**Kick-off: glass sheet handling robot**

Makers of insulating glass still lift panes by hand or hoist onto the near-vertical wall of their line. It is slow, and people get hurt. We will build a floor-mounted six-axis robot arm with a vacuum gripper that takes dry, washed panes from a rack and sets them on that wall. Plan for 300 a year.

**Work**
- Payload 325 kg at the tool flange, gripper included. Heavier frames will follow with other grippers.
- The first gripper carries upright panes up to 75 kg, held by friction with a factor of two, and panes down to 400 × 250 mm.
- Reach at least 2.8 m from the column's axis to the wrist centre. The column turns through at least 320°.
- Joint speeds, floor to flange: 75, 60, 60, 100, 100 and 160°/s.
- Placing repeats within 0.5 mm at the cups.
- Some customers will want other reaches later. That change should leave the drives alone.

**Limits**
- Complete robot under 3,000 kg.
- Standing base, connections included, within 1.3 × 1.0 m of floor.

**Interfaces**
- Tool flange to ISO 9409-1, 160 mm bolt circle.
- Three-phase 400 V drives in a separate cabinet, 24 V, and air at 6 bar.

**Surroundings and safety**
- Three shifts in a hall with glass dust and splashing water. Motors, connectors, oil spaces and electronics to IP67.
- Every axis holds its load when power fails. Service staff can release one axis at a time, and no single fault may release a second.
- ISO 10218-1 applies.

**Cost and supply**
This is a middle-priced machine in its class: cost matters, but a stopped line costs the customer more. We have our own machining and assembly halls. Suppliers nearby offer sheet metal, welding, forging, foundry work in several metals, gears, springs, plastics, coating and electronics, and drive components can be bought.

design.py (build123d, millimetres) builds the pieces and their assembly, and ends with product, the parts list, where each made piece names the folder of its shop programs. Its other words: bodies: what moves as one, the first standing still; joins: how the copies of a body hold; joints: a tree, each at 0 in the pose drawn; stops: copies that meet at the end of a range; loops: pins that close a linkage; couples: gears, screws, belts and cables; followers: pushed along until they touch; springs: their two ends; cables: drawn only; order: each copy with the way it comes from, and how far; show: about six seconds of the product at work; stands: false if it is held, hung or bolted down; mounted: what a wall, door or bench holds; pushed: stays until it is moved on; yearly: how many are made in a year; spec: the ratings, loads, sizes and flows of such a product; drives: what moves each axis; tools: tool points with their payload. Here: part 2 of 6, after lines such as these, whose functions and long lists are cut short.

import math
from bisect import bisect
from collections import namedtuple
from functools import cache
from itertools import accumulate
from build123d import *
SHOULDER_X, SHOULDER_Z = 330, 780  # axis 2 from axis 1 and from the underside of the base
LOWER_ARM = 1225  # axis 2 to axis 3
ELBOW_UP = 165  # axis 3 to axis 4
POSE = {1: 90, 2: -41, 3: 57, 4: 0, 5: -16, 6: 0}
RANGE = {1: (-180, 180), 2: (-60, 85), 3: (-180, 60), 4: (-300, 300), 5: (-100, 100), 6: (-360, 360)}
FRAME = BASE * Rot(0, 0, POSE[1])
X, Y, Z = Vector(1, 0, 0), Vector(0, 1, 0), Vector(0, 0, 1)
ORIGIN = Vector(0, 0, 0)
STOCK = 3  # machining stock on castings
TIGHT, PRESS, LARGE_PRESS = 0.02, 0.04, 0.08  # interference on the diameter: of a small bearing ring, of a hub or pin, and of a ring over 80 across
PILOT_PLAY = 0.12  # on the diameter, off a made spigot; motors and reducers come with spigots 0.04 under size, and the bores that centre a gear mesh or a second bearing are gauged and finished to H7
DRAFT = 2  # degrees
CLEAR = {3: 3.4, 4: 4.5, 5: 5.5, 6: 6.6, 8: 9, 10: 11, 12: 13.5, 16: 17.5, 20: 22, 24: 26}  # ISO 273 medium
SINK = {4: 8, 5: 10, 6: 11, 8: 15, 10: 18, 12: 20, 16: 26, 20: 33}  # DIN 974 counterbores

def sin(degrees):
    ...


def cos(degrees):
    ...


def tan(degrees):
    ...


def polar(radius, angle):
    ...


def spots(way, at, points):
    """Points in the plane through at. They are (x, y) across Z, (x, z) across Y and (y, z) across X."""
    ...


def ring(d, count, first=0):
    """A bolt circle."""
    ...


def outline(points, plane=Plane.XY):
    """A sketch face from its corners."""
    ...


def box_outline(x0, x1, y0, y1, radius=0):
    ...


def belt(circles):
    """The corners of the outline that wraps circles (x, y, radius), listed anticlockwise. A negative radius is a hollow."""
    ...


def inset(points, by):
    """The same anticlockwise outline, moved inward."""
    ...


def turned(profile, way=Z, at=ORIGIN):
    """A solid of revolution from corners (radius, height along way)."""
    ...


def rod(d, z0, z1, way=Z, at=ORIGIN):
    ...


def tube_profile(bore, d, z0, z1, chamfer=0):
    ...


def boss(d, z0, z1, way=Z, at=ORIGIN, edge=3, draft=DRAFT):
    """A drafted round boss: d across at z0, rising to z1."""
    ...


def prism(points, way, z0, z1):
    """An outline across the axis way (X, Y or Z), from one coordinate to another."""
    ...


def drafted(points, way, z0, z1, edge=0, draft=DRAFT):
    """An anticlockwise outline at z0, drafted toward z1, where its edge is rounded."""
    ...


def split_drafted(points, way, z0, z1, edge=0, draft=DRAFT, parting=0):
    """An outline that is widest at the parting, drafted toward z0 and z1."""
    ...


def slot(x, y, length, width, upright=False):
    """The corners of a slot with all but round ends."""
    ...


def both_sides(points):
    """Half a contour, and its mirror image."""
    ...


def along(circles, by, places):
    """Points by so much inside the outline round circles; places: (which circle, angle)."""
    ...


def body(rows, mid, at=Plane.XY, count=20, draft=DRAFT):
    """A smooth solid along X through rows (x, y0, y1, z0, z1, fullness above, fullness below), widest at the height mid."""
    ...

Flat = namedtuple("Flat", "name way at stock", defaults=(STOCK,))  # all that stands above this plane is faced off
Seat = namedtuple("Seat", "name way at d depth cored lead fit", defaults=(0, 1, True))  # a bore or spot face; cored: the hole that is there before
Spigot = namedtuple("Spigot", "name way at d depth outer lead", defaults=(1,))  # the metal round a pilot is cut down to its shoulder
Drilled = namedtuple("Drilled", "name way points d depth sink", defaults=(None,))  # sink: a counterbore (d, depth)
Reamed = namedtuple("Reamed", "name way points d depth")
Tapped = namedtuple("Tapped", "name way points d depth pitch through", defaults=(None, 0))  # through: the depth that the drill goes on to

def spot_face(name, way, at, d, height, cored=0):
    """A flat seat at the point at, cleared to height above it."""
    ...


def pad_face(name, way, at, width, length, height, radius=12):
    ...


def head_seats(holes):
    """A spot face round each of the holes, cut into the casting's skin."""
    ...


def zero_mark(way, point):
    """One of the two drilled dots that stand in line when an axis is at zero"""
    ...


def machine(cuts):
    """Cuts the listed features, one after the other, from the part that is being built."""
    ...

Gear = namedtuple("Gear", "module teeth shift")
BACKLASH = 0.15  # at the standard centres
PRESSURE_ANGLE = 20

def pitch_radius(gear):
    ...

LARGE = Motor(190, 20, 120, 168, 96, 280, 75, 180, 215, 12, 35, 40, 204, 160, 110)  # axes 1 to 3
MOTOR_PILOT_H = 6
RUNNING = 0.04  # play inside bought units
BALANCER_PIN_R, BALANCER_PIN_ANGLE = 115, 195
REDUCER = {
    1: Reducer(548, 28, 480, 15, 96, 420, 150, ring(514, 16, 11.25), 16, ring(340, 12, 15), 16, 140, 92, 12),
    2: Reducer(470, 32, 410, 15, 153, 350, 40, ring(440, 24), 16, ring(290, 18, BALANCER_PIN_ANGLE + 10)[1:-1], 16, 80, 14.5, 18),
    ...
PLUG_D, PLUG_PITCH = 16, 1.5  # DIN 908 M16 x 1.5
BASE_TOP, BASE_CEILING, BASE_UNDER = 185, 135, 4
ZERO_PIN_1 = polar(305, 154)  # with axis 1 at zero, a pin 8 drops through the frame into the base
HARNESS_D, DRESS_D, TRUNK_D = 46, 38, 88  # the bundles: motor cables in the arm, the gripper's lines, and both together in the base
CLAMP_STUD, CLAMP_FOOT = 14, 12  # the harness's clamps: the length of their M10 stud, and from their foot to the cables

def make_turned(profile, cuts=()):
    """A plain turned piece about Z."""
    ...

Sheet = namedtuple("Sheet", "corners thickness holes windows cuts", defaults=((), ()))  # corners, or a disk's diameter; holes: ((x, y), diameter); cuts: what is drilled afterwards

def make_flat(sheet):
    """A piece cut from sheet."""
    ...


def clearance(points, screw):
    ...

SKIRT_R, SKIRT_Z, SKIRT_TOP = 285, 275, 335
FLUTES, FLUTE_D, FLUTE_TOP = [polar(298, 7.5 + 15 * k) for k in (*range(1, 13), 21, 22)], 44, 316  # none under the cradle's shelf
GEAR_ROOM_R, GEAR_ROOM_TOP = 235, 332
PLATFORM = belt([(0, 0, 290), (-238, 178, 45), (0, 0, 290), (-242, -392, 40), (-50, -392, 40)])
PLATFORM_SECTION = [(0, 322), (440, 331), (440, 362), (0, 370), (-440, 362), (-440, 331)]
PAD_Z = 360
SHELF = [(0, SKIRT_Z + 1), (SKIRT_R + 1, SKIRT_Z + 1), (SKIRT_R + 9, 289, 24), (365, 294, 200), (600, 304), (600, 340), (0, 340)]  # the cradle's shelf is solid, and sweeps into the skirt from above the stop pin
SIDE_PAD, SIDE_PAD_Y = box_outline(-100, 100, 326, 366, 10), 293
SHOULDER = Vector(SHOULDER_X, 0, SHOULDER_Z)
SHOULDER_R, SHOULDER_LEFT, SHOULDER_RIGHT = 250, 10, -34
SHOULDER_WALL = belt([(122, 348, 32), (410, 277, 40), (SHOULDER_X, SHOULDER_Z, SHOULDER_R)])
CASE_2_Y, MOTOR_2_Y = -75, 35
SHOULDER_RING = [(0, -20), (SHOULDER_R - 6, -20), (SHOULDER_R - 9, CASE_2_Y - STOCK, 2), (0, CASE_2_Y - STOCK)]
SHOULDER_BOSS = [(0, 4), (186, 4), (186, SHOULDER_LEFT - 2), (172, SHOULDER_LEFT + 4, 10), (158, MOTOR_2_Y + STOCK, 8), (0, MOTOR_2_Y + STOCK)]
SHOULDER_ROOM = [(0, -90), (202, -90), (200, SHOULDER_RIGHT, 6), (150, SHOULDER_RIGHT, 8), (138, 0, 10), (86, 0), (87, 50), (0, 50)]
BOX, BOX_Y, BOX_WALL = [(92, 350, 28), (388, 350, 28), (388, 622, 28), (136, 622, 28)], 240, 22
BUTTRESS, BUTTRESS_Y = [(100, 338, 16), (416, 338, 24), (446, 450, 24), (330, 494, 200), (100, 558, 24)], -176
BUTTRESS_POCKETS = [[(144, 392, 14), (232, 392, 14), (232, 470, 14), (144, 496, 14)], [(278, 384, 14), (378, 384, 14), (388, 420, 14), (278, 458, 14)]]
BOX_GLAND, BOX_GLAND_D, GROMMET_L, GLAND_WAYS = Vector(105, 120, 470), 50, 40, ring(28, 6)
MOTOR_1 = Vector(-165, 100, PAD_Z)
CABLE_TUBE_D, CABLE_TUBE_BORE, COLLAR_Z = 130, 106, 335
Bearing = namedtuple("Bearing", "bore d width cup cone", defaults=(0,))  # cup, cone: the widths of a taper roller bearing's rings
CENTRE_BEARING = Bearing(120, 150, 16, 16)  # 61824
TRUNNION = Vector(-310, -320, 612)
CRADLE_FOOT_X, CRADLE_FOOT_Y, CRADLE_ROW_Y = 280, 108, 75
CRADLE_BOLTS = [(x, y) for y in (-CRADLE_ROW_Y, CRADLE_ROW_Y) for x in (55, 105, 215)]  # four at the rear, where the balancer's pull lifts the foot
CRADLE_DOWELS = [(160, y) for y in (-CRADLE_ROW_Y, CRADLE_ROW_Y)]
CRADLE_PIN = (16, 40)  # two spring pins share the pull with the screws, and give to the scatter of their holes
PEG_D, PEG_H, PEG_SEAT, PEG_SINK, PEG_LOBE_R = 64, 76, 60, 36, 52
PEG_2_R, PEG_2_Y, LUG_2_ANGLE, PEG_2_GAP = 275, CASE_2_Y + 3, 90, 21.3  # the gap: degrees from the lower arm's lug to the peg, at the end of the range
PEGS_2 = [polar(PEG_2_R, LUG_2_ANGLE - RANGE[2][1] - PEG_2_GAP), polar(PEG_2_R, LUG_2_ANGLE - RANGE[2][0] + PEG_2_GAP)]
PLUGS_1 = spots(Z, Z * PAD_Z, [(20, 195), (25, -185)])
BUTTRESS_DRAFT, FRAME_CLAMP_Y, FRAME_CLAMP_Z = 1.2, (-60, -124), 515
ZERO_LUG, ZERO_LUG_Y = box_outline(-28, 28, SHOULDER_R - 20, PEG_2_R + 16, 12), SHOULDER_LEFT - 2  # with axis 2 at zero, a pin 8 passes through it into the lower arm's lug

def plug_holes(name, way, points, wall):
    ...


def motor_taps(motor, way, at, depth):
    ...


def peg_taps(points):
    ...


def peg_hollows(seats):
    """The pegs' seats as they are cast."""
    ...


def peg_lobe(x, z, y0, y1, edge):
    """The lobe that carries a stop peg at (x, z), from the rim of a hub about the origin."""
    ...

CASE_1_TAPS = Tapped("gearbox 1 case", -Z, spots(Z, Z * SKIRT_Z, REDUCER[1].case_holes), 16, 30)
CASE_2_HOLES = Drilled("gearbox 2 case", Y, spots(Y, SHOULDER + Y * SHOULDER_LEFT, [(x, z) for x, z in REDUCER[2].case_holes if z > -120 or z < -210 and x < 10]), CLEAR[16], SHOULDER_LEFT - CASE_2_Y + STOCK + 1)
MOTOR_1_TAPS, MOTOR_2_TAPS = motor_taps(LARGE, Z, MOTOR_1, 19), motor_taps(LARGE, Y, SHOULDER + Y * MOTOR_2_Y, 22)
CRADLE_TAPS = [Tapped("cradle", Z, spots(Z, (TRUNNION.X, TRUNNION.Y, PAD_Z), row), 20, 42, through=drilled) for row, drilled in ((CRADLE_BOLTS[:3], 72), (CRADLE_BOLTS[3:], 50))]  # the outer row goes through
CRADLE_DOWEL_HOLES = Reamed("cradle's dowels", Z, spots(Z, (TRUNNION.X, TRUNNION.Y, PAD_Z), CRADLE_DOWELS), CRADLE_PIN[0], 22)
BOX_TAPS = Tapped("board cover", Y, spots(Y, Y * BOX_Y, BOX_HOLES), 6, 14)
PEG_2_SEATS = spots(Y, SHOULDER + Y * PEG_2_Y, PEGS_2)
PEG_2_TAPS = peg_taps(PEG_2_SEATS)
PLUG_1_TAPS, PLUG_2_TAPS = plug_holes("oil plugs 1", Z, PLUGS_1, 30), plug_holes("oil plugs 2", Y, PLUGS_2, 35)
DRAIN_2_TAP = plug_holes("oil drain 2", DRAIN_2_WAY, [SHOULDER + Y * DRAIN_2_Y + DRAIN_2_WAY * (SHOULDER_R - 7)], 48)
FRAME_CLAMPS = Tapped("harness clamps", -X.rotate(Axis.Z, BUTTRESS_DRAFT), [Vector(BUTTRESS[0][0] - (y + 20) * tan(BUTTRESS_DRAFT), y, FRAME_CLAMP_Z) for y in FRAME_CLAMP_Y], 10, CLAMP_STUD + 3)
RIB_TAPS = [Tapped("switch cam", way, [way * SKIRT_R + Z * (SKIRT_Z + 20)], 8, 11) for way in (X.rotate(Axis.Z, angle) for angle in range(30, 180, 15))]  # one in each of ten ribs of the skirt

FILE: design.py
FRAME_CUTS = [
    CASE_2_HOLES, *head_seats(CASE_2_HOLES),
    Drilled("zero pin", Z, spots(Z, Z * (PAD_Z + 10), [ZERO_PIN_1]), 8, 50), Drilled("zero pin", Y, [SHOULDER + Vector(0, ZERO_LUG_Y, PEG_2_R)], 8, ZERO_LUG_Y - SHOULDER_RIGHT),
    spot_face("gearbox 1 flange", -Z, Z * SKIRT_Z, 2 * SKIRT_R + 6, 8, 2 * GEAR_ROOM_R),
    Seat("gearbox 1 pilot", -Z, Z * SKIRT_Z, REDUCER[1].barrel, REDUCER[1].pilot_h + 1, 2 * GEAR_ROOM_R),
    spot_face("oil plug", Z, PLUGS_1[0], 30, 10),
    pad_face("motor 1", Z, MOTOR_1, 200, 200, 11),
    Seat("motor 1 pilot", Z, MOTOR_1, LARGE.pilot, MOTOR_PILOT_H + 1, 0),
    Seat("pinion 1", Z, MOTOR_1 - Z * (MOTOR_PILOT_H + 1), 60, 23, 0, 0, False),
    spot_face("cable tube's collar", -Z, Z * COLLAR_Z, CABLE_TUBE_D + 18, COLLAR_Z - GEAR_ROOM_TOP, CABLE_TUBE_D - 8),
    Seat("cable tube", -Z, Z * COLLAR_Z, CABLE_TUBE_D, 37, CABLE_TUBE_D - 8),
    pad_face("cradle", Z, (TRUNNION.X + CRADLE_FOOT_X / 2, TRUNNION.Y, PAD_Z), CRADLE_FOOT_X + 20, 2 * CRADLE_FOOT_Y + 20, 7),
    spot_face("oil plug", Z, PLUGS_1[1], 30, 10),
    spot_face("gearbox 2 flange", -Y, SHOULDER + Y * CASE_2_Y, 2 * SHOULDER_R - 10, 4, 400),
    *[Seat("stop peg", -Y, point, PEG_D, PEG_SEAT) for point in PEG_2_SEATS],
    Seat("gearbox 2 pilot", -Y, SHOULDER + Y * CASE_2_Y, REDUCER[2].barrel, REDUCER[2].pilot_h + 1, 400),
    spot_face("motor 2", Y, SHOULDER + Y * MOTOR_2_Y, 280, 4, 172),
    Seat("motor 2 pilot", -Y, SHOULDER, LARGE.pilot, MOTOR_2_Y + 0.5, 172, 0),  # bored from the reducer's side, in one setting with its pilot
    Seat("motor 2 lead-in", Y, SHOULDER + Y * MOTOR_2_Y, LARGE.pilot, 1.5, LARGE.pilot - 8, 1, False),
    pad_face("board cover", Y, (240, BOX_Y, 497), 310, 260, 4),
    pad_face("lifting pad", Y, (0, SIDE_PAD_Y, 346), 210, 50, STOCK + 1),
    CASE_1_TAPS, MOTOR_1_TAPS, MOTOR_2_TAPS, *CRADLE_TAPS, CRADLE_DOWEL_HOLES, BOX_TAPS, PEG_2_TAPS,
    Tapped("lifting pad", Y, spots(Y, (0, SIDE_PAD_Y, 346), [(-72, 0), (72, 0)]), 16, 26),
    PLUG_1_TAPS, PLUG_2_TAPS, DRAIN_2_TAP, FRAME_CLAMPS, *RIB_TAPS,
    Drilled("harness into the box", -X, [BOX_GLAND], BOX_GLAND_D, 50),
]


@cache
def frame_outside():
    with BuildPart() as frame:
        add(prism(PLATFORM, Z, 300, 400) & prism(PLATFORM_SECTION, X, -400, 400))
        add(split(prism(PLATFORM, Z, 250, 400) & turned(SHELF), Plane.XZ, mode=Mode.PRIVATE))
        add(rod(2 * SKIRT_R, SKIRT_Z - STOCK, SKIRT_TOP))
        add([rod(FLUTE_D, 250, FLUTE_TOP, Z, (x, y, 0)) for x, y in FLUTES], mode=Mode.SUBTRACT)
        add(drafted(SIDE_PAD, Y, 200, SIDE_PAD_Y + STOCK, draft=1.5))
        add(split_drafted(SHOULDER_WALL, Y, SHOULDER_RIGHT, SHOULDER_LEFT, 7))
        add([turned(SHOULDER_RING, Y, SHOULDER), turned(SHOULDER_BOSS, Y, SHOULDER)])
        add([Pos(SHOULDER) * peg_lobe(x, z, PEG_2_Y, SHOULDER_LEFT - 1, 6) for x, z in PEGS_2])
        add(Pos(SHOULDER) * split_drafted(ZERO_LUG, Y, SHOULDER_RIGHT + 2, ZERO_LUG_Y, 3))
        add([turned(SHOULDER_ROOM, Y, SHOULDER), *peg_hollows(PEG_2_SEATS)], mode=Mode.SUBTRACT)
        add([drafted(BOX, Y, 0, BOX_Y + STOCK, draft=1.2), drafted(BUTTRESS, Y, -20, BUTTRESS_Y, 6, BUTTRESS_DRAFT)])
        add([drafted(pocket, Y, BUTTRESS_Y - 2, SHOULDER_RIGHT, 6, 1.2) for pocket in BUTTRESS_POCKETS], mode=Mode.SUBTRACT)
        add(drafted(inset(BOX, BOX_WALL), Y, BOX_Y + 5, SHOULDER_LEFT, draft=1.2), mode=Mode.SUBTRACT)
    return frame.part


def frame_room():
    room = turned([(0, 230), (GEAR_ROOM_R, 230), (GEAR_ROOM_R, GEAR_ROOM_TOP, 8), (CABLE_TUBE_D / 2 - 4, GEAR_ROOM_TOP), (CABLE_TUBE_D / 2 - 4, 420), (0, 420)])
    return room - [boss(30, GEAR_ROOM_TOP + 1, GEAR_ROOM_TOP - 5, Z, (p.X, p.Y, 0)) for p in MOTOR_1_TAPS.points if math.hypot(p.X, p.Y) < GEAR_ROOM_R]  # metal under the motor's threads


@cache
def frame_casting():
    return frame_outside() - frame_room()


def make_frame():
    with BuildPart() as frame:
        add(frame_casting())
        machine(FRAME_CUTS)
    return frame.part


TUBE_BOTTOM, TUBE_TOP = BASE_CEILING + 10 - COLLAR_Z, 45
# The centre gear runs on two ball bearings round the cable tube. Their inner rings slide on, between a shoulder and a snap ring; heights count from the tube's collar
CENTRE_SHOULDER, CENTRE_LIP, CENTRE_JOURNAL_R = -9, 3, (CENTRE_BEARING.bore - TIGHT) / 2
CENTRE_BEARINGS_Z = (CENTRE_SHOULDER - CENTRE_BEARING.width, CENTRE_SHOULDER - 2 * CENTRE_BEARING.width - CENTRE_LIP)
SNAP_RING = (118, 127, 2)
SNAP_GROOVE = (SNAP_RING[0] / 2, CENTRE_BEARINGS_Z[1] - SNAP_RING[2] - 0.1, CENTRE_BEARINGS_Z[1])
CABLE_TUBE = [(CABLE_TUBE_BORE / 2, TUBE_BOTTOM, -2), (CENTRE_JOURNAL_R, TUBE_BOTTOM, -1), (CENTRE_JOURNAL_R, CENTRE_SHOULDER), (CENTRE_JOURNAL_R + 4, CENTRE_SHOULDER), (CENTRE_JOURNAL_R + 4, -6), (CABLE_TUBE_D / 2 + 4, -6, -1),
              (CABLE_TUBE_D / 2 + 4, 0), (CABLE_TUBE_D / 2 + 0.045, 0), (CABLE_TUBE_D / 2 + 0.045, TUBE_TOP, -1), (CABLE_TUBE_BORE / 2, TUBE_TOP, -2)]
PEG_R, PEG_L = (PEG_D - PILOT_PLAY) / 2, PEG_SEAT + PEG_H
STOP_PEG = [(CLEAR[12] / 2, 0), (PEG_R, 0, -1), (PEG_R, PEG_L, -2), (SINK[12] / 2, PEG_L), (SINK[12] / 2, PEG_L - PEG_SINK), (CLEAR[12] / 2, PEG_L - PEG_SINK)]
MOTOR_1_R = math.hypot(MOTOR_1.X, MOTOR_1.Y)
PINION_1_R, PINION_1_Z = 21, (306, 322)


def make_cable_tube():
    radius, z0, z1 = SNAP_GROOVE
    with BuildPart() as tube:
        revolve(outline(CABLE_TUBE, Plane.XZ), Axis.Z)
        add(turned(tube_profile(2 * radius, CABLE_TUBE_D, z0, z1)), mode=Mode.SUBTRACT)
    return tube.part


def make_snap_ring(bore, d, thickness):
    with BuildPart() as clip:
        add(make_ring(bore, d, thickness))
        Box(d, 6, 3 * thickness, align=(Align.MIN, Align.CENTER, Align.CENTER), mode=Mode.SUBTRACT)
    return clip.part


def make_harness_grommet():
    """Bought slit rubber insert that grips each cable in a hole of its own; its collar on z = 0."""
    r = BOX_GLAND_D / 2
    ways = [Drilled("supply", Z, [Z * 5], 10, 45), Drilled("motors", Z, spots(Z, Z * 5, GLAND_WAYS), 8, 45)]
    return make_turned([(0, -GROMMET_L), (r + 2, -GROMMET_L, -3), (r + 2, 0), (r + 5, 0), (r + 5, 5, 2), (0, 5)], ways)


def make_stop_peg():
    return make_turned(STOP_PEG)


def make_centre_gear():
    """Part of gearbox 1, in its frame: the motor's pinion turns the large rim, and the small one the three cranks."""
    r = REDUCER[1]
    z0, z1 = (SKIRT_Z - z for z in PINION_1_Z[::-1])
    lip, foot = (SKIRT_Z - COLLAR_Z - z for z in CENTRE_BEARINGS_Z)
    rim, bore, top = MOTOR_1_R - PINION_1_R - 0.3, (CENTRE_BEARING.d - TIGHT) / 2, lip - CENTRE_BEARING.width
    with BuildPart() as gear:
        add(turned([(bore, top, -0.5), (r.input_r, top, -1), (r.input_r, z0), (rim, z0, -1), (rim, z1, -1), (r.input_r, z1), (r.input_r, foot), (bore, foot, -0.5),
                    (bore, lip + CENTRE_LIP), (bore - 4, lip + CENTRE_LIP), (bore - 4, lip), (bore, lip)]))
    return gear.part


# ================================================================ balancer, about its trunnions; X toward the pin on the lower arm
BALANCER_R, BALANCER_BORE_R, BALANCER_FLANGE_R = 176, 166, 198
BALANCER_REAR, BALANCER_NOSE = -170, 412
# Three nested springs of hot-coiled 51CrV4 bar, the middle one left-handed, each on a step of its own in the housing and on the piston. They are shot-peened. Their ends are ground, and they are set
# They pull with 68 kN upright and 103 kN at full reach, where they take 11.8 kN m off axis 2. With the coils' curvature counted, the wire bears 775 MPa at most, over a range of 290 or less.
Spring = namedtuple("Spring", "d wire coils free")
SPRINGS = {"Outer": Spring(326, 38, 5.75, 666), "Middle": Spring(244, 30, 9.25, 750), "Inner": Spring(178, 24, 12.5, 712)}
SPRING_SEATS, PISTON_STEPS, SPRING_GAP = {"Outer": 298, "Middle": 352, "Inner": 376}, {"Outer": 14, "Middle": 8, "Inner": 0}, 3
BALANCER_OUTSIDE = [(0, BALANCER_REAR - STOCK), (BALANCER_FLANGE_R, BALANCER_REAR - STOCK), (BALANCER_FLANGE_R, BALANCER_REAR + 20, 4), (BALANCER_R, BALANCER_REAR + 34, 12), (BALANCER_R, SPRING_SEATS["Outer"] + 7, 20),
                    (108, SPRING_SEATS["Inner"] + 18, 20), (62, SPRING_SEATS["Inner"] + 26, 8), (58, BALANCER_NOSE + STOCK), (0, BALANCER_NOSE + STOCK)]  # the cone clears the lower arm as that leans right back
ROD_D, GUIDE_RING_D, GUIDE_RING_L, PISTON_HUB_R = 70, 86, 110, 62  # the greased ring alone keeps the rod in line; the piston's hub and one round the ring centre the inner spring
MIDDLE_R, INNER_R = (SPRINGS[which].d / 2 + SPRING_GAP for which in ("Middle", "Inner"))
BALANCER_ROOM = [(0, BALANCER_REAR - 65), (BALANCER_BORE_R, BALANCER_REAR - 65), (BALANCER_BORE_R, SPRING_SEATS["Outer"], 3), (MIDDLE_R, SPRING_SEATS["Outer"]), (MIDDLE_R, SPRING_SEATS["Middle"], 3), (INNER_R, SPRING_SEATS["Middle"]),
                 (INNER_R, SPRING_SEATS["Inner"], 3), (PISTON_HUB_R, SPRING_SEATS["Inner"], 3), (PISTON_HUB_R, BALANCER_NOSE - GUIDE_RING_L - 6, 4), (GUIDE_RING_D / 2 - 4, BALANCER_NOSE - GUIDE_RING_L - 6),
                 (GUIDE_RING_D / 2 - 4, BALANCER_NOSE + 60), (0, BALANCER_NOSE + 60)]
TRUNNION_BEARING = Bearing(35, 72, 28, 28)  # BS2-2207-2RS; each bears 52 kN at most, of 85 static
TRUNNION_D, TRUNNION_BOSS_D, TRUNNION_BOSS_Y, RING_RELIEF = 40, 130, 205, 1.5
LIFTING_BOSS, LIFTING_BOSS_D = Vector(110, 0, BALANCER_R + 18), 40
BALANCER_CLAMPS = [Tapped("harness clamp", way, [point], 10, CLAMP_STUD + 3) for way, point in ((Z, Vector(-20, 0, BALANCER_R + 16)), (-Y, Vector(250, -140, 130)))]  # they lead the harness round behind the lower arm
BALANCER_COVER_HOLES = ring(370, 8, 22.5)
BALANCER_COVER_TAPS = Tapped("cover", -X, spots(X, X * BALANCER_REAR, BALANCER_COVER_HOLES), 8, 15)
BALANCER_VENTS = Drilled("vents", X, spots(X, X * (SPRING_SEATS["Inner"] + 27), ring(156, 6)), 16, 29)
BALANCER_CUTS = [
    Flat("cover's face", -X, X * BALANCER_REAR), Flat("nose", X, X * BALANCER_NOSE),
    Seat("guide ring", X, X * BALANCER_NOSE, GUIDE_RING_D, GUIDE_RING_L, GUIDE_RING_D - 8),
    BALANCER_VENTS, BALANCER_COVER_TAPS, Tapped("lifting eye", Z, [LIFTING_BOSS], 12, 18), *BALANCER_CLAMPS,
]
TRUNNION_CUTS = [cut for way in (Y, -Y) for cut in (spot_face("trunnion boss", way, way * TRUNNION_BOSS_Y, TRUNNION_BOSS_D - 10, STOCK + 1),
                                                    Seat("trunnion bearing", way, way * TRUNNION_BOSS_Y, TRUNNION_BEARING.d - TIGHT, TRUNNION_BEARING.width, 0),
                                                    Seat("room for its inner ring", way, way * (TRUNNION_BOSS_Y - TRUNNION_BEARING.width), TRUNNION_BEARING.d - 10, RING_RELIEF, 0, 0, False))]


def balancer_outside():
    with BuildPart() as pot:
        add(turned(BALANCER_OUTSIDE, X))
        add([boss(TRUNNION_BOSS_D, 130, TRUNNION_BOSS_Y + STOCK, way, edge=0, draft=6) for way in (Y, -Y)])
        add([boss(TRUNNION_BEARING.d - 2 * STOCK, -STOCK - 1, TRUNNION_BEARING.width - STOCK, -way, way * TRUNNION_BOSS_Y) for way in (Y, -Y)], mode=Mode.SUBTRACT)
        add(boss(LIFTING_BOSS_D, BALANCER_R - LIFTING_BOSS.Z - 4, 0, Z, LIFTING_BOSS, draft=10))
        add([boss(40, -height, 0, tap.way, tap.points[0], draft=6) for tap, height in zip(BALANCER_CLAMPS, (20, 56))])
    return pot.part


@cache
def balancer_casting():
    return balancer_outside() - turned(BALANCER_ROOM, X)


def make_balancer_housing():
    with BuildPart() as housing:
        add(balancer_casting())
        machine(BALANCER_CUTS + TRUNNION_CUTS)
    return housing.part


BALANCER_COVER_T = 12
JACK_TAPS = Tapped("jack screws", Z, spots(Z, Z * BALANCER_COVER_T, ring(290, 4)), PLUG_D, BALANCER_COVER_T + 3, PLUG_PITCH)  # four screws push the piston while the eye is pinned; then the holes are plugged
BALANCER_COVER = Sheet(2 * BALANCER_FLANGE_R, BALANCER_COVER_T, clearance(BALANCER_COVER_HOLES, 8), cuts=[JACK_TAPS])


def make_balancer_cover():
    return make_flat(BALANCER_COVER)


def balancer_pin(lean):
    """The pin on the lower arm, seen from the trunnions: how far, and how many degrees above level."""
    x, z = polar(BALANCER_PIN_R, BALANCER_PIN_ANGLE - lean)
    x, z = x + SHOULDER_X - TRUNNION.X, z + SHOULDER_Z - TRUNNION.Z
    return math.hypot(x, z), math.degrees(math.atan2(z, x))


ROD_IN, ROD_OUT = balancer_pin(0)[0], balancer_pin(RANGE[2][1])[0]
ROD_NOW, BALANCER_TILT = balancer_pin(POSE[2])
BALANCER = FRAME * Pos(TRUNNION) * Rot(0, -BALANCER_TILT, 0)
PISTON_D, PISTON_T, PISTON_HUB, ROD_THREAD, ROD_PITCH = 322, 26, 34, 30, 2
PISTON_X = BALANCER_REAR + 2 + PISTON_T + ROD_NOW - ROD_IN  # the inner spring's seat on it
EYE_D, EYE_W, EYE_BORE, EYE_RACE, EYE_NECK = 156, 38, 65, 120, 85  # round a sealed bearing BS2-2213-2RS
ROD_X = PISTON_X + PISTON_HUB - 8
ROD_L = round(ROD_NOW - EYE_NECK - ROD_X)
ROD_BORE_R = (ROD_THREAD - ROD_PITCH) / 2
PISTON_SCREW_SEAT, PISTON_SCREW_L = 7, 65
PISTON = [(0, -PISTON_T), (PISTON_D / 2, -PISTON_T), (PISTON_D / 2 - 0.5, -PISTON_STEPS["Outer"]), (MIDDLE_R - 2, -PISTON_STEPS["Outer"], 2), (MIDDLE_R - 2.5, -PISTON_STEPS["Middle"]), (INNER_R - 2, -PISTON_STEPS["Middle"], 2),
          (INNER_R - 2.5, 0), (PISTON_HUB_R, 0, 3), (PISTON_HUB_R - 2, PISTON_HUB, 3), (0, PISTON_HUB)]  # as cast
PISTON_VENTS = Drilled("vents", Z, spots(Z, Z * -PISTON_STEPS["Middle"], ring(214, 6)), 16, PISTON_T)
PISTON_CUTS = [PISTON_VENTS, Drilled("screw", Z, [Z * PISTON_HUB], ROD_THREAD + 3, PISTON_HUB + PISTON_T + 1), Seat("rod", Z, Z * PISTON_HUB, ROD_D + 0.06, 8, ROD_THREAD + 3, 0.5),
               Seat("screw's head", -Z, Z * -PISTON_T, 48, PISTON_T + PISTON_SCREW_SEAT, ROD_THREAD + 3, 0, False)]
PISTON_ROD = [(ROD_BORE_R, 0), (ROD_D / 2, 0, -1), (ROD_D / 2, ROD_L, -1), (ROD_BORE_R, ROD_L)]
ROD_TAPS = [Tapped("piston screw", -Z, [ORIGIN], ROD_THREAD, 52, ROD_PITCH, 52), Tapped("eye", Z, [Z * ROD_L], ROD_THREAD, 52, ROD_PITCH, 52)]
GUIDE_R, GUIDE_BORE_R = (GUIDE_RING_D + LARGE_PRESS) / 2, (ROD_D + 0.1 + LARGE_PRESS) / 2  # the bore closes as the ring is pressed in
GUIDE_RING = [(GUIDE_BORE_R, -GUIDE_RING_L, -1), (GUIDE_R, -GUIDE_RING_L, -1), (GUIDE_R, 0), (52, 0), (52, 6, -1), (GUIDE_BORE_R, 6, -1)]
SPRING_L = {which: round(SPRING_SEATS[which] - PISTON_X + PISTON_STEPS[which], 2) for which in SPRINGS}
PIN_R, PIN_SEAT, PIN_BOSS_D, PIN_BOSS_H = (EYE_BORE + PRESS) / 2, 69, 108, 34
EYE_SHOULDER_R = 39  # the pin's head and the spacer bear on the bearing's inner ring
HUB_2_FACE, HUB_2_OUTSIDE = -221, -264
EYE_Y = HUB_2_OUTSIDE - PIN_BOSS_H - TRUNNION.Y  # from the boss to the middle of the eye
PIN_HEAD = EYE_Y + EYE_W / 2
BALANCER_PIN = [(0, 1 - PIN_SEAT), (PIN_R, 1 - PIN_SEAT, -1.5), (PIN_R, PIN_HEAD), (EYE_SHOULDER_R, PIN_HEAD), (EYE_SHOULDER_R, PIN_HEAD + 10, -2), (0, PIN_HEAD + 10)]
BALANCER_PIN_TAP = Tapped("puller", Z, [Z * (PIN_HEAD + 10)], 16, 28)
EYE_SPACER = [(PIN_R + 0.05, 0), (EYE_SHOULDER_R, 0), (EYE_SHOULDER_R, PIN_HEAD - EYE_W, -0.5), (PIN_R + 0.05, PIN_HEAD - EYE_W, -0.5)]


def make_piston():
    return make_turned(PISTON, PISTON_CUTS)


def make_piston_rod():
    return make_turned(PISTON_ROD, ROD_TAPS)


def make_guide_ring():
    return make_turned(GUIDE_RING)


def make_balancer_pin():
    return make_turned(BALANCER_PIN, [BALANCER_PIN_TAP])


def make_eye_spacer():
    return make_turned(EYE_SPACER)


def make_spring(which):
    spring = SPRINGS[which]
    return make_turned(tube_profile(spring.d - 2 * spring.wire, spring.d, 0, SPRING_L[which]))


def make_rod_eye():
    """Bought rod end, about its pin along Z; the shank points to -X."""
    neck = ROD_NOW - ROD_X - ROD_L
    with BuildPart() as eye:
        add(turned(tube_profile(EYE_RACE, EYE_D, -EYE_W / 2, EYE_W / 2, 3)))
        add(turned([(0, EYE_RACE / 2 + 4), (17, EYE_RACE / 2 + 4), (28, neck - 10), (30, neck - 10), (30, neck), (ROD_THREAD / 2, neck), (ROD_THREAD / 2, neck + 45, -1), (0, neck + 45)], -X))
    return eye.part


def make_eye_bearing():
    return make_turned(tube_profile(EYE_BORE, EYE_RACE - RUNNING, -EYE_W / 2, EYE_W / 2, 0.5))


# ================================================================ cradle, about the trunnions
YOKE_IN, YOKE_OUT, YOKE_T, CRADLE_FLOOR = TRUNNION_BOSS_Y + 6, TRUNNION_BOSS_Y + 50, 56, -222
CRADLE_UNDER = PAD_Z - TRUNNION.Z
YOKE = [(-YOKE_OUT, 20, 10), (-YOKE_OUT, CRADLE_UNDER + 10, 170), (YOKE_OUT, CRADLE_UNDER + 10, 170), (YOKE_OUT, 20, 10), (YOKE_IN, 20, 10), (YOKE_IN, CRADLE_FLOOR + 6, 170), (-YOKE_IN, CRADLE_FLOOR + 6, 170), (-YOKE_IN, 20, 10)]
EAR_D, SET_SCREW_L = 110, 25
DOG_D, DOG_L, DOG_GROOVE_DEPTH = 7, 5, 3.5  # ISO 4028 M10: a dog point stands in a groove of each trunnion pin
CHEEK_SLOPE = [(YOKE_T / 2, 30), (CRADLE_FOOT_X + 10, -200), (CRADLE_FOOT_X + 10, 30)]  # what is cut away in front of the ears
CRADLE_FOOT = both_sides([(CRADLE_FOOT_Y, CRADLE_UNDER - 45), (CRADLE_FOOT_Y, CRADLE_UNDER + 10, 10), (CRADLE_FOOT_Y + 40, CRADLE_FLOOR)])  # its sides sweep into the yoke
CRADLE_SOLE = both_sides([(YOKE_IN, CRADLE_UNDER - 50), (YOKE_IN, CRADLE_UNDER - STOCK), (36, CRADLE_UNDER - STOCK, 4), (28, CRADLE_UNDER + 5, 4)])  # a slab core forms the two soles, so that they need no draft
CRADLE_SEAT_Z, CRADLE_HOLE_TOP = CRADLE_FLOOR - 2, CRADLE_FLOOR + 18
CRADLE_HOLES = Drilled("bolts", Z, spots(Z, Z * CRADLE_HOLE_TOP, CRADLE_BOLTS), CLEAR[20], 58)
CRADLE_DRAINS = Drilled("clamping and drain holes", Z, spots(Z, Z * CRADLE_HOLE_TOP, [(0, 0), (CRADLE_FOOT_X - 30, 0)]), 24, 58)
EAR_TAPS = Tapped("set screws", Z, [Vector(0, side * (YOKE_IN + YOKE_OUT) / 2, EAR_D / 2) for side in (1, -1)], 10, 42, through=47)
CRADLE_CUTS = [
    CRADLE_HOLES, CRADLE_DRAINS,
    Flat("foot", -Z, Z * CRADLE_UNDER),
    *[spot_face("bolt head", Z, (x, y, CRADLE_SEAT_Z), 36, CRADLE_HOLE_TOP - CRADLE_SEAT_Z, CLEAR[20]) for x, y in CRADLE_BOLTS],
    Reamed("dowels", -Z, spots(Z, Z * CRADLE_UNDER, CRADLE_DOWELS), CRADLE_PIN[0], 22),
    *[Reamed("trunnion", way, [way * (YOKE_OUT + 4)], TRUNNION_D, YOKE_OUT - YOKE_IN + 9) for way in (Y, -Y)],
    EAR_TAPS,
]
TRUNNION_PIN_Y, TRUNNION_PIN_L, TRUNNION_FILLET = TRUNNION_BOSS_Y - TRUNNION_BEARING.width + 1, 84, 0.8
TRUNNION_PIN_D, TRUNNION_JOURNAL_D = TRUNNION_D - 0.03, TRUNNION_BEARING.bore - TIGHT
TRUNNION_SHOULDER = TRUNNION_BOSS_Y - TRUNNION_PIN_Y + 0.2  # the two pins' shoulders keep the balancer in the middle
TRUNNION_PIN = [(0, 0), (TRUNNION_JOURNAL_D / 2, 0, -1.5), (TRUNNION_JOURNAL_D / 2, TRUNNION_SHOULDER, TRUNNION_FILLET), (TRUNNION_PIN_D / 2, TRUNNION_SHOULDER, -0.3), (TRUNNION_PIN_D / 2, TRUNNION_PIN_L, -2), (0, TRUNNION_PIN_L)]
TRUNNION_PIN_TAP = Tapped("puller", Z, [Z * TRUNNION_PIN_L], 12, 16)
DOG_GROOVE = (TRUNNION_D / 2 - DOG_GROOVE_DEPTH, *((YOKE_IN + YOKE_OUT) / 2 - TRUNNION_PIN_Y + side * (DOG_D + 0.2) / 2 for side in (-1, 1)))


@cache
def cradle_outside():
    with BuildPart() as cradle:
        add([drafted(YOKE, X, 0, -YOKE_T / 2, 7), drafted(YOKE, X, 0, CRADLE_FOOT_X, draft=1.1)])
        add(prism(CHEEK_SLOPE, Y, -YOKE_OUT - 5, YOKE_OUT + 5), mode=Mode.SUBTRACT)
        for side in (1, -1):
            inner, outer = sorted((side * (YOKE_IN - 3), side * (YOKE_OUT + 3)))
            add(rod(EAR_D, inner, outer, Y) & prism([(0, inner), (60, inner + 2), (60, outer - 2), (0, outer), (-60, outer - 2), (-60, inner + 2)], Z, -60, 60))
        add(split_drafted(CRADLE_FOOT, X, -YOKE_T / 2 + 8, CRADLE_FOOT_X, draft=1.1))
    return cradle.part


def cradle_sole():
    return prism(CRADLE_SOLE, X, -YOKE_T, CRADLE_FOOT_X + 10)


def cradle_casting():
    return cradle_outside() - cradle_sole()


def make_cradle():
    with BuildPart() as cradle:
        add(cradle_casting())
        machine(CRADLE_CUTS)
    return cradle.part


def make_trunnion_pin():
    radius, z0, z1 = DOG_GROOVE
    with BuildPart() as pin:
        revolve(outline(TRUNNION_PIN, Plane.XZ), Axis.Z)
        add(turned(tube_profile(2 * radius, TRUNNION_D + 2, z0, z1)), mode=Mode.SUBTRACT)
        machine([TRUNNION_PIN_TAP])
    return pin.part


def make_dog_screw():
    with BuildPart() as screw:
        add(make_set_screw(10, SET_SCREW_L - DOG_L, 5))
        add(rod(DOG_D, -SET_SCREW_L, DOG_L - SET_SCREW_L))
    return screw.part


# ================================================================ lower arm
ARM_PARTING, ARM_INNER, ARM_OUTER = -262, -190, -355
ARM_AXIS = Plane(ORIGIN, Z, Y)
ARM_ROWS = [  # height, rear, front, outer side, inner side, fullness inside and outside
    (60, -180, 195, ARM_OUTER, ARM_INNER, 7, 5), (170, -152, 182, ARM_OUTER, ARM_INNER, 7, 5), (300, -136, 168, ARM_OUTER, ARM_INNER, 7, 5), (480, -136, 156, ARM_OUTER, ARM_INNER, 7, 5),
    (680, -148, 142, ARM_OUTER, ARM_INNER, 7, 5), (880, -166, 128, ARM_OUTER, ARM_INNER, 7, 5), (1030, -180, 138, ARM_OUTER + 4, ARM_INNER, 7, 5), (1180, -184, 170, ARM_OUTER + 16, ARM_INNER, 7, 5)]
ARM_WALL, ARM_OUTER_WALL, ARM_INNER_WALL = 42, 36, 42
ELBOW_AXIS = Z * LOWER_ARM
HUB_2_R, HUB_3_R, HUB_EYE_D = 226, 200, 104
HUB_3_FACE, HUB_3_OUTSIDE, HUB_3_RIM = -258, -300, -345
CARRIER_2_Y, CASE_3_Y = CASE_2_Y - REDUCER[2].height, -155
CARRIER_3_Y = CASE_3_Y - REDUCER[3].height
HUB_2 = [(0, HUB_2_OUTSIDE - 10), (HUB_2_R - 1, HUB_2_OUTSIDE - 10), (HUB_2_R, ARM_PARTING), (HUB_2_R - 2, HUB_2_FACE + 6), (0, HUB_2_FACE + 6)]
HUB_3 = [(0, HUB_3_RIM), (HUB_3_R - 4, HUB_3_RIM, 18), (HUB_3_R, ARM_PARTING), (HUB_3_R - 1, HUB_3_FACE + 8), (0, HUB_3_FACE + 8)]
SCOOP_2_IN = [(0, HUB_2_FACE), (216, HUB_2_FACE, 10), (244, -180), (0, -180)]
SCOOP_2_OUT = [(0, HUB_2_OUTSIDE), (0, -370), (345, -370), (212, HUB_2_OUTSIDE, 40)]
SCOOP_3_IN = [(0, HUB_3_FACE), (278, HUB_3_FACE, 14), (318, -180), (0, -180)]
SCOOP_3_OUT = [(0, HUB_3_OUTSIDE), (0, -370), (166, -370), (150, HUB_3_OUTSIDE, 10)]
ARM_WINDOWS, WINDOW_L, WINDOW_W = [(5, 600), (-15, 836)], 96, 62
ARM_ENTRY, ARM_EXIT = Vector(10, ARM_OUTER, 410), Vector(130, ARM_PARTING, 890)  # the harness's windows: in the outer side, and in the front, where the gear case never passes
ARM_BOSSES = [(80, 440), (-52, 505), (-52, 652), (76, 622), (-95, 880)]
DRESS_BOSSES, EARTH_BOSS = [(-50, 560), (-60, 820)], (60, 510)  # on the outer side
CLAMP_PAD_Y, ARM_CLAMP_LEAN = ARM_OUTER + ARM_OUTER_WALL + 4, 35  # inside, opposite the two windows; the upper clamp leans toward the way out
PEG_3_R, LUG_3_ANGLE, PEG_3_GAP = 240, -72, 24.5
DAMPER_D, DAMPER_H = 63, 30
Lug = namedtuple("Lug", "hub angle radius foot pad")  # between a joint's two stop pegs, with a damper on each flank; foot, pad: the y of its root and of the dampers
LUGS = [Lug(ORIGIN, LUG_2_ANGLE, PEG_2_R, ARM_INNER - 15, PEG_2_Y - PEG_H + DAMPER_D / 2), Lug(ELBOW_AXIS, LUG_3_ANGLE, 236, HUB_3_FACE - 4, CASE_3_Y - PEG_H + DAMPER_D / 2)]
LUG_L, LUG_W, LUG_OVER = 66, 72, 32  # along the radius, across it, and beyond the dampers' middle
PIN_POINT = spots(Y, Y * (HUB_2_OUTSIDE - PIN_BOSS_H), [polar(BALANCER_PIN_R, BALANCER_PIN_ANGLE)])[0]


def on_lug(lug, across, y):
    """A point so far from the lug's middle line."""
    return lug.hub + Vector(lug.radius, y, across).rotate(Axis.Y, -lug.angle)


def damper_tap(lug, side):
    flank = LUG_W / 2 - (lug.pad - lug.foot) * tan(DRAFT)
    return Tapped("damper", Vector(0, sin(DRAFT), side * cos(DRAFT)).rotate(Axis.Y, -lug.angle), [on_lug(lug, side * flank, lug.pad)], 10, 19)


CARRIER_2_HOLES = Drilled("gearbox 2 carrier", -Y, spots(Y, Y * HUB_2_OUTSIDE, REDUCER[2].out_holes), CLEAR[16], HUB_2_FACE - HUB_2_OUTSIDE + 1)
CARRIER_3_HOLES = Drilled("gearbox 3 carrier", -Y, spots(Y, ELBOW_AXIS + Y * HUB_3_OUTSIDE, REDUCER[3].out_holes), CLEAR[16], HUB_3_FACE - HUB_3_OUTSIDE + 1)
BRACKET_HOLES = [polar(169, a) for a in (112, 136)]
BRACKET_TAPS = Tapped("elbow bracket", -Y, spots(Y, ELBOW_AXIS + Y * HUB_3_RIM, BRACKET_HOLES), 8, 18)
DAMPER_TAPS = [damper_tap(lug, side) for lug in LUGS for side in (1, -1)]
PIN_LOCK_WAY = Vector(-PIN_POINT.X, 0, -PIN_POINT.Z).normalized()
PIN_LOCK_TAP = Tapped("pin's set screw", PIN_LOCK_WAY, [PIN_POINT + Y * (PIN_BOSS_H / 2) + PIN_LOCK_WAY * (PIN_BOSS_D / 2)], 10, 30, through=35)
ARM_EARTH_TAP = Tapped("earth screw", -Y, spots(Y, Y * (ARM_OUTER - 2), [EARTH_BOSS]), 8, 14)
ARM_CLAMPS = Tapped("harness clamps", Y, spots(Y, Y * CLAMP_PAD_Y, ARM_WINDOWS), 10, CLAMP_STUD + 3)
DRESS_CLAMPS = Tapped("dress clamps", -Y, spots(Y, Y * (ARM_OUTER - 3), DRESS_BOSSES), 10, CLAMP_STUD + 3)
MARK_3_WAY = X.rotate(Axis.Y, -48)
LOWER_ARM_CUTS = [
    CARRIER_2_HOLES, CARRIER_3_HOLES, *head_seats(CARRIER_2_HOLES), *head_seats(CARRIER_3_HOLES),
    Seat("gearbox 2 carrier", Y, Y * HUB_2_FACE, REDUCER[2].out + PILOT_PLAY, HUB_2_FACE - CARRIER_2_Y, 132),
    Seat("gearbox 3 carrier", Y, ELBOW_AXIS + Y * HUB_3_FACE, REDUCER[3].out + PILOT_PLAY, HUB_3_FACE - CARRIER_3_Y, 132),
    spot_face("lug", Y, on_lug(LUGS[0], 0, LUGS[0].pad + LUG_OVER - STOCK), 100, 2 * STOCK + 1),
    Seat("balancer pin", Y, (PIN_POINT.X, CARRIER_2_Y, PIN_POINT.Z), EYE_BORE, CARRIER_2_Y - PIN_POINT.Y + 1, 0),
    spot_face("earth lug", -Y, ARM_EARTH_TAP.points[0], 34, 2),
    *DAMPER_TAPS, PIN_LOCK_TAP, ARM_EARTH_TAP, ARM_CLAMPS, DRESS_CLAMPS, BRACKET_TAPS,
    Tapped("the user's equipment", Y, spots(Y, Y * (ARM_INNER + 3), ARM_BOSSES), 10, 16),
    Drilled("zero pin", Y, [on_lug(LUGS[0], 0, LUGS[0].pad + LUG_OVER - STOCK)], 8, 12), zero_mark(MARK_3_WAY, ELBOW_AXIS + Y * ARM_PARTING + MARK_3_WAY * HUB_3_R),
]

@cache
def lower_arm_outside():
    with BuildPart() as arm:
        add(body(ARM_ROWS, ARM_PARTING, ARM_AXIS, 14))
        add([turned(HUB_2, Y), turned(HUB_3, Y, ELBOW_AXIS)])
        for scoop, at in ((SCOOP_2_IN, ORIGIN), (SCOOP_2_OUT, ORIGIN), (SCOOP_3_IN, ELBOW_AXIS), (SCOOP_3_OUT, ELBOW_AXIS)):
            add(turned(scoop, Y, at), mode=Mode.SUBTRACT)
        add([Pos(lug.hub) * Rot(0, -lug.angle, 0) * drafted(box_outline(lug.radius - LUG_L / 2, lug.radius + LUG_L / 2, -LUG_W / 2, LUG_W / 2, 8), Y, lug.foot, lug.pad + LUG_OVER, 2) for lug in LUGS])
        add(boss(PIN_BOSS_D, PIN_BOSS_H + 2, 0, Y, PIN_POINT))
        add([boss(32, -8, 3, Y, point, 1.5, 15) for point in spots(Y, Y * ARM_INNER, ARM_BOSSES)])
        add([boss(32, -8, 3, -Y, point, 1.5, 15) for point in spots(Y, Y * ARM_OUTER, [*DRESS_BOSSES, EARTH_BOSS])])
    return arm.part


def hub_eyes():
    return [turned([(0, 30), (66, 30), (66, -13), (HUB_EYE_D / 2, -13), (HUB_EYE_D / 2, -72), (0, -72)], Y, at + Y * face) for at, face in ((ORIGIN, HUB_2_FACE), (ELBOW_AXIS, HUB_3_FACE))]


def lower_arm_prints():
    inner = [drafted(slot(x, z, WINDOW_L, WINDOW_W, True), Y, ARM_INNER - 64, ARM_INNER + 45, draft=1) for x, z in ARM_WINDOWS]
    entry = drafted(slot(ARM_ENTRY.X, ARM_ENTRY.Z, WINDOW_L, WINDOW_W), Y, ARM_OUTER + 64, ARM_OUTER - 45, draft=1)
    return [*inner, entry, prism(slot(ARM_EXIT.Y, ARM_EXIT.Z, WINDOW_L - 2, WINDOW_W - 2, True), X, ARM_EXIT.X - 100, ARM_EXIT.X + 45)]


@cache
def lower_arm_room():
    rows = [(z, rear + ARM_WALL, front - ARM_WALL, outer + ARM_OUTER_WALL, inner - ARM_INNER_WALL, 5, 4) for z, rear, front, outer, inner, *_ in ARM_ROWS]
    with BuildPart() as room:
        add(body(rows, ARM_PARTING, ARM_AXIS, 14))
        add(turned([(0, -380), (392, -380), (262, -272), (262, -236), (282, -200), (0, -200)], Y), mode=Mode.SUBTRACT)
        add(turned([(0, -380), (196, -380), (186, HUB_3_FACE - 32), (296, HUB_3_FACE - 32), (346, -190), (0, -190)], Y, ELBOW_AXIS), mode=Mode.SUBTRACT)
        add([boss(36, -12, 0, Y, point, 1.5, 15) for point in ARM_CLAMPS.points], mode=Mode.SUBTRACT)
        add(lower_arm_prints())
    return room.part


@cache
def lower_arm_casting():
    return lower_arm_outside() - [lower_arm_room(), *hub_eyes()]


def make_arm_grommet():
    """Bought slit rubber insert that grips the harness in a window; its collar on z = 0."""
    with BuildPart() as grommet:
        add([prism(slot(0, 0, WINDOW_L - 1, WINDOW_W - 1), Z, -30, 0), prism(slot(0, 0, WINDOW_L + 8, WINDOW_W + 8), Z, 0, 4)])
        add(rod(HARNESS_D, -30, 4), mode=Mode.SUBTRACT)
    return grommet.part


def make_lower_arm():
    with BuildPart() as arm:
        add(lower_arm_casting())
        machine(LOWER_ARM_CUTS)
    return arm.part


# ================================================================ arm housing, about axis 3
TUBE_AXIS = Z * ELBOW_UP
HOUSING_REAR, HOUSING_NOSE, GEAR_CASE_X = -185, 300, -180
BARREL_R, NOSE_R, HOUSING_PILOT = 122, 131, 236
BARREL = [(0, HOUSING_REAR - STOCK), (BARREL_R, HOUSING_REAR - STOCK), (BARREL_R, 190, 40), (NOSE_R, 215, 30), (NOSE_R, HOUSING_NOSE + STOCK), (0, HOUSING_NOSE + STOCK)]
REAR_BEARING, FRONT_BEARING = Bearing(140, 190, 32, 25, 32), Bearing(160, 220, 38, 30, 38)  # 32928, 32932
REAR_CAGE, FRONT_CAGE = (177, 6), (204, 7)  # the room that their cages need behind the cups: diameter, depth
REAR_CUP_X, FRONT_CUP_X = -150, 240
TUBE_SEAL, TUBE_SEAL_SUNK = (185, 225, 15), 2
# Axis 4's stop: a pin on the tube takes a loose ring along by its ear, until the ear meets a buffer on the housing's nose
DRAG_RING_X, DRAG_RING_T, DRAG_RING_D, EAR_R, EAR_HALF = HOUSING_NOSE + 1, 12, 212, 166, 18  # the ear reaches so far out, and so many degrees to each side
DRAG_PIN, DRAG_PIN_R, DRAG_BUFFER, DRAG_BUFFER_R = (20, 40), 118, (16.5, 36, 14), 155
DRAG_SWING = 180 - EAR_HALF - math.degrees(math.asin(DRAG_BUFFER[1] / 2 / DRAG_BUFFER_R))
NOSE_BOSS = box_outline(HOUSING_NOSE - 44, HOUSING_NOSE + 20, ELBOW_UP + 110, ELBOW_UP + DRAG_BUFFER_R + 20, 10)
BARREL_EYE_D, DRUM_EYE_D = 159, 148  # ledges that the casting is clamped by
BARREL_ROOM = [(0, -250), (91, -250), (91, REAR_CUP_X - STOCK), (85, REAR_CUP_X - STOCK), (85, -138), (BARREL_EYE_D / 2, -138), (BARREL_EYE_D / 2, -124), (86, -124), (86, FRONT_CUP_X + STOCK), (106, FRONT_CUP_X + STOCK), (106, 360), (0, 360)]
DRUM_R, DRUM_CHORD, MOTOR_3_Y = 201, -178, 110
DRUM_PAD, DRUM_PAD_TURN, DRUM_PAD_DRAFT, DRUM_CLAMP_Y = box_outline(-20, 20, -DRUM_R - 7, -DRUM_R + 14, 5), 32, 1.2, -25  # for a harness clamp, which faces the lower arm's window in the middle of the range
SPUR_ROOM = (260, 26)  # milled behind gearbox 3, so that its spur gears clear the cast wall by 7
DRUM_BELL = [(0, 0), (DRUM_R, 0), (DRUM_R - 2, 14, 14), (150, 62, 40), (141, MOTOR_3_Y + STOCK, 8), (0, MOTOR_3_Y + STOCK)]
DRUM_SIDE = [(0, CASE_3_Y - STOCK), (DRUM_R - 3, CASE_3_Y - STOCK, 2), (DRUM_R, 0), *DRUM_BELL[2:]]
DRUM_ROOM = [(0, -210), (161, -210), (161, -4, 14), (134, 36, 20), (124, 78, 3), (DRUM_EYE_D / 2, 78), (DRUM_EYE_D / 2, 97), (86, 97), (86, 165), (0, 165)]
PEGS_3 = [polar(PEG_3_R, LUG_3_ANGLE + RANGE[3][1] + PEG_3_GAP), polar(PEG_3_R, LUG_3_ANGLE + RANGE[3][0] - PEG_3_GAP)]
RAIL_PAD, RAIL_PAD_Y = box_outline(140, 280, ELBOW_UP - 30, ELBOW_UP + 30, 14), 136
RAIL_PAD_HOLES = [(165, 0), (255, 0)]
PLUGS_3 = spots(Y, Y * MOTOR_3_Y, [(0, -113), (113, 0)])
CASE_3_TAPS = Tapped("gearbox 3 case", -Y, spots(Y, Y * CASE_3_Y, [(x, z) for x, z in REDUCER[3].case_holes if x > DRUM_CHORD + 10]), 12, 22)
MOTOR_3_TAPS = motor_taps(LARGE, Y, Y * MOTOR_3_Y, 22)
PEG_3_SEATS = spots(Y, Y * CASE_3_Y, PEGS_3)
PEG_3_TAPS = peg_taps(PEG_3_SEATS)
GEAR_CASE_HOLES = ring(213, 10, 18)
GEAR_CASE_TAPS = Tapped("gear case", -X, spots(X, TUBE_AXIS + X * HOUSING_REAR, GEAR_CASE_HOLES), 10, 23)
RAIL_TAPS = Tapped("rail post", Y, spots(Y, TUBE_AXIS + Y * RAIL_PAD_Y, RAIL_PAD_HOLES), 10, 16)
DRAG_BUFFER_TAP = Tapped("buffer", X, [TUBE_AXIS + Vector(HOUSING_NOSE, 0, DRAG_BUFFER_R)], 16, 30)
DRUM_CLAMP = Tapped("harness clamp", -Z.rotate(Axis.X, -DRUM_PAD_DRAFT).rotate(Axis.Y, DRUM_PAD_TURN),
                    [Vector(0, DRUM_CLAMP_Y, DRUM_PAD[0][1] - DRUM_CLAMP_Y * tan(DRUM_PAD_DRAFT)).rotate(Axis.Y, DRUM_PAD_TURN)], 10, CLAMP_STUD + 3)
ARM_HOUSING_CUTS = [
    Flat("gearbox 3 flange", -Y, Y * CASE_3_Y),
    Seat("gearbox 3 pilot", -Y, Y * CASE_3_Y, REDUCER[3].barrel, REDUCER[3].pilot_h + 1, 322),
    Seat("spur gears", -Y, Y * (CASE_3_Y + REDUCER[3].pilot_h + 1), *SPUR_ROOM, 190, 0, False),
    *[Seat("stop peg", -Y, point, PEG_D, PEG_SEAT) for point in PEG_3_SEATS],
    Flat("rail pad", Y, Y * RAIL_PAD_Y),
    spot_face("motor 3", Y, Y * MOTOR_3_Y, 256, 14, 172),
    Seat("motor 3 pilot", Y, Y * MOTOR_3_Y, LARGE.pilot, MOTOR_PILOT_H + 1, 172),
    spot_face("rear face", -X, TUBE_AXIS + X * HOUSING_REAR, 2 * BARREL_R + 6, 4, 182),
    Spigot("gear case", -X, TUBE_AXIS + X * HOUSING_REAR, HOUSING_PILOT - PILOT_PLAY, GEAR_CASE_X - HOUSING_REAR + 1, 2 * BARREL_R + 44),
    Seat("rear bearing", -X, TUBE_AXIS + X * HOUSING_REAR, REAR_BEARING.d - LARGE_PRESS, REAR_CUP_X - HOUSING_REAR, 170),
    Seat("rear bearing's cage", -X, TUBE_AXIS + X * REAR_CUP_X, *REAR_CAGE, 170, 0, False),
    spot_face("buffer", X, DRAG_BUFFER_TAP.points[0], 72, 4),
    spot_face("nose", X, TUBE_AXIS + X * HOUSING_NOSE, 2 * NOSE_R + 6, 4, 212),
    Seat("tube seal", X, TUBE_AXIS + X * HOUSING_NOSE, TUBE_SEAL[1], TUBE_SEAL[2] + TUBE_SEAL_SUNK, 212),
    Seat("front bearing", X, TUBE_AXIS + X * (HOUSING_NOSE - TUBE_SEAL[2] - TUBE_SEAL_SUNK), FRONT_BEARING.d - LARGE_PRESS, HOUSING_NOSE - TUBE_SEAL[2] - TUBE_SEAL_SUNK - FRONT_CUP_X, 172),
    Seat("front bearing's cage", X, TUBE_AXIS + X * FRONT_CUP_X, *FRONT_CAGE, 172, 0, False),
    CASE_3_TAPS, MOTOR_3_TAPS, PEG_3_TAPS, GEAR_CASE_TAPS, RAIL_TAPS, plug_holes("oil plugs 3", Y, PLUGS_3, 42), DRAG_BUFFER_TAP, DRUM_CLAMP,
    zero_mark(MARK_3_WAY, Y * (CASE_3_Y + 8) + MARK_3_WAY * (DRUM_R - 3)), zero_mark(Z, (HOUSING_NOSE - 6, 0, NOSE_BOSS[2][1])),
]


def chord(x):
    """What lies in front of the flat on the drum's rear."""
    return prism([(x, 0), (x + 5, -240), (400, -240), (400, 240), (x + 5, 240)], Z, -400, 400)


@cache
def arm_housing_outside():
    with BuildPart() as housing:
        add(turned(DRUM_SIDE, Y) & chord(DRUM_CHORD))
        add(turned(BARREL, X, TUBE_AXIS))
        add([peg_lobe(x, z, CASE_3_Y - STOCK, 14, 12) for x, z in PEGS_3])
        add(peg_hollows(PEG_3_SEATS), mode=Mode.SUBTRACT)
        add(drafted(RAIL_PAD, Y, 95, RAIL_PAD_Y + STOCK, draft=4))
        add(split_drafted(NOSE_BOSS, Y, -22, 22, 4) & rod(500, 0, HOUSING_NOSE + STOCK, X, TUBE_AXIS))
        add(Rot(0, DRUM_PAD_TURN, 0) * split_drafted(DRUM_PAD, Y, 2 * DRUM_CLAMP_Y, 4, draft=DRUM_PAD_DRAFT))
    return housing.part


def arm_housing_rooms():
    x, z = PEGS_3[0]
    pocket = prism(belt([(0.55 * x, 0.55 * z, 22), (x, z, 28)]), Y, -54, -8)  # hollows the front peg's lobe
    drum = (turned(DRUM_ROOM, Y) & (chord(DRUM_CHORD + 20) + rod(322, -220, -125, Y))) + pocket - rod(2 * BARREL_R - 2, -300, 300, X, TUBE_AXIS)
    return [turned(BARREL_ROOM, X, TUBE_AXIS), drum]


@cache
def arm_housing_casting():
    return arm_housing_outside() - arm_housing_rooms()


def make_arm_housing():
    with BuildPart() as housing:
        add(arm_housing_casting())
        machine(ARM_HOUSING_CUTS)
    return housing.part


# ================================================================ axis 4 gears and their case, about the tube's axis
PINION_4, WHEEL_4A = Gear(1.5, 14, 0.3), Gear(1.5, 84, -0.3)
PINION_4A, WHEEL_4B = Gear(2.5, 14, 0.3), Gear(2.5, 60, -0.3)
PINION_4B, TUBE_GEAR = Gear(3, 14, 0.3), Gear(3, 84, -0.3)


def centres(a, b):
    return pitch_radius(a) + pitch_radius(b)


def apex(p, q, from_p, from_q):
    """The point at those distances from p and q, on the left of the line from p to q."""
    span = math.dist(p, q)
    angle = math.atan2(q[1] - p[1], q[0] - p[0]) + math.acos((from_p ** 2 + span ** 2 - from_q ** 2) / (2 * from_p * span))
    return p[0] + from_p * math.cos(angle), p[1] + from_p * math.sin(angle)


def meshed(gear, at, turn, other, other_at):
    """How far the other gear is turned, so that its teeth lie in this one's gaps."""
    toward = math.degrees(math.atan2(other_at[1] - at[1], other_at[0] - at[0]))
    return (toward + 180 + 180 / other.teeth - (turn - toward) * gear.teeth / other.teeth) % (360 / other.teeth)


MOTOR_4, SHAFT_A_R = (206, 30), 215
# The shafts' seats are bored to fixed centres, which leave SET_BACKLASH in the two slow stages and 1.7 minutes of play at the tube.
# The maker grinds the flanks after hardening, and picks each pinion shaft to suit the measured centres, from grades of tooth thickness 0.02 apart
SET_BACKLASH = 0.04
CLOSER = round((BACKLASH - SET_BACKLASH) / 2 / tan(PRESSURE_ANGLE), 2)
SHAFT_A = apex((0, 0), MOTOR_4, SHAFT_A_R, centres(PINION_4, WHEEL_4A))
SHAFT_B = apex((0, 0), SHAFT_A, centres(PINION_4B, TUBE_GEAR) - CLOSER, centres(PINION_4A, WHEEL_4B) - CLOSER)
TURN_B = meshed(TUBE_GEAR, (0, 0), POSE[4], PINION_4B, SHAFT_B)
TURN_A = meshed(WHEEL_4B, SHAFT_B, TURN_B, PINION_4A, SHAFT_A)
TURN_4 = meshed(WHEEL_4A, SHAFT_A, TURN_A, PINION_4, MOTOR_4)
CASE_CIRCLES = [(0, 0, 154), (*MOTOR_4, 100), (*SHAFT_A, 91), (*SHAFT_B, 103)]
CASE_OUTLINE, CASE_WALL = belt(CASE_CIRCLES), 20
CASE_FLOOR, CASE_RIM, GEAR_COVER_X, REAR_COVER_X = -206, -275, -297, -348
SHAFT_BEARING = Bearing(25, 52, 16.25, 13, 15)  # 30205
SHAFT_CAGE = (44, 2)  # the room that its cage needs behind the cup: diameter, depth
SHAFT_SEAT, SHAFT_SHIM, TUBE_SHIM = 13, (SHAFT_CAGE[0], 51.8, 0.5), (140.4, 160, 1)  # the shims' thickness is chosen on assembly, and sets the bearings' preload
SHAFT_FRONT, SHAFT_REAR = CASE_FLOOR + SHAFT_SEAT - SHAFT_BEARING.width, CASE_RIM - SHAFT_SEAT + SHAFT_BEARING.width  # the shafts' shoulders
STAGE_X = -245  # between the two planes of gears
NECK_D, NECK_BORE, NECK_SEAL = 95, 80, (95, 120, 12)
GEAR_COVER_HOLES = along(CASE_CIRCLES, 10, [(0, 130), (0, 220), (1, -44), (3, 86)])
REAR_SCREWS = [*((0, a) for a in (115, 145, 175, 205, 235, 262)), (1, -62), (1, -26), (1, 8), (2, 38), (3, 68), (3, 104)]  # which circle, and the angle on it
REAR_COVER_HOLES = along(CASE_CIRCLES, 11, REAR_SCREWS)
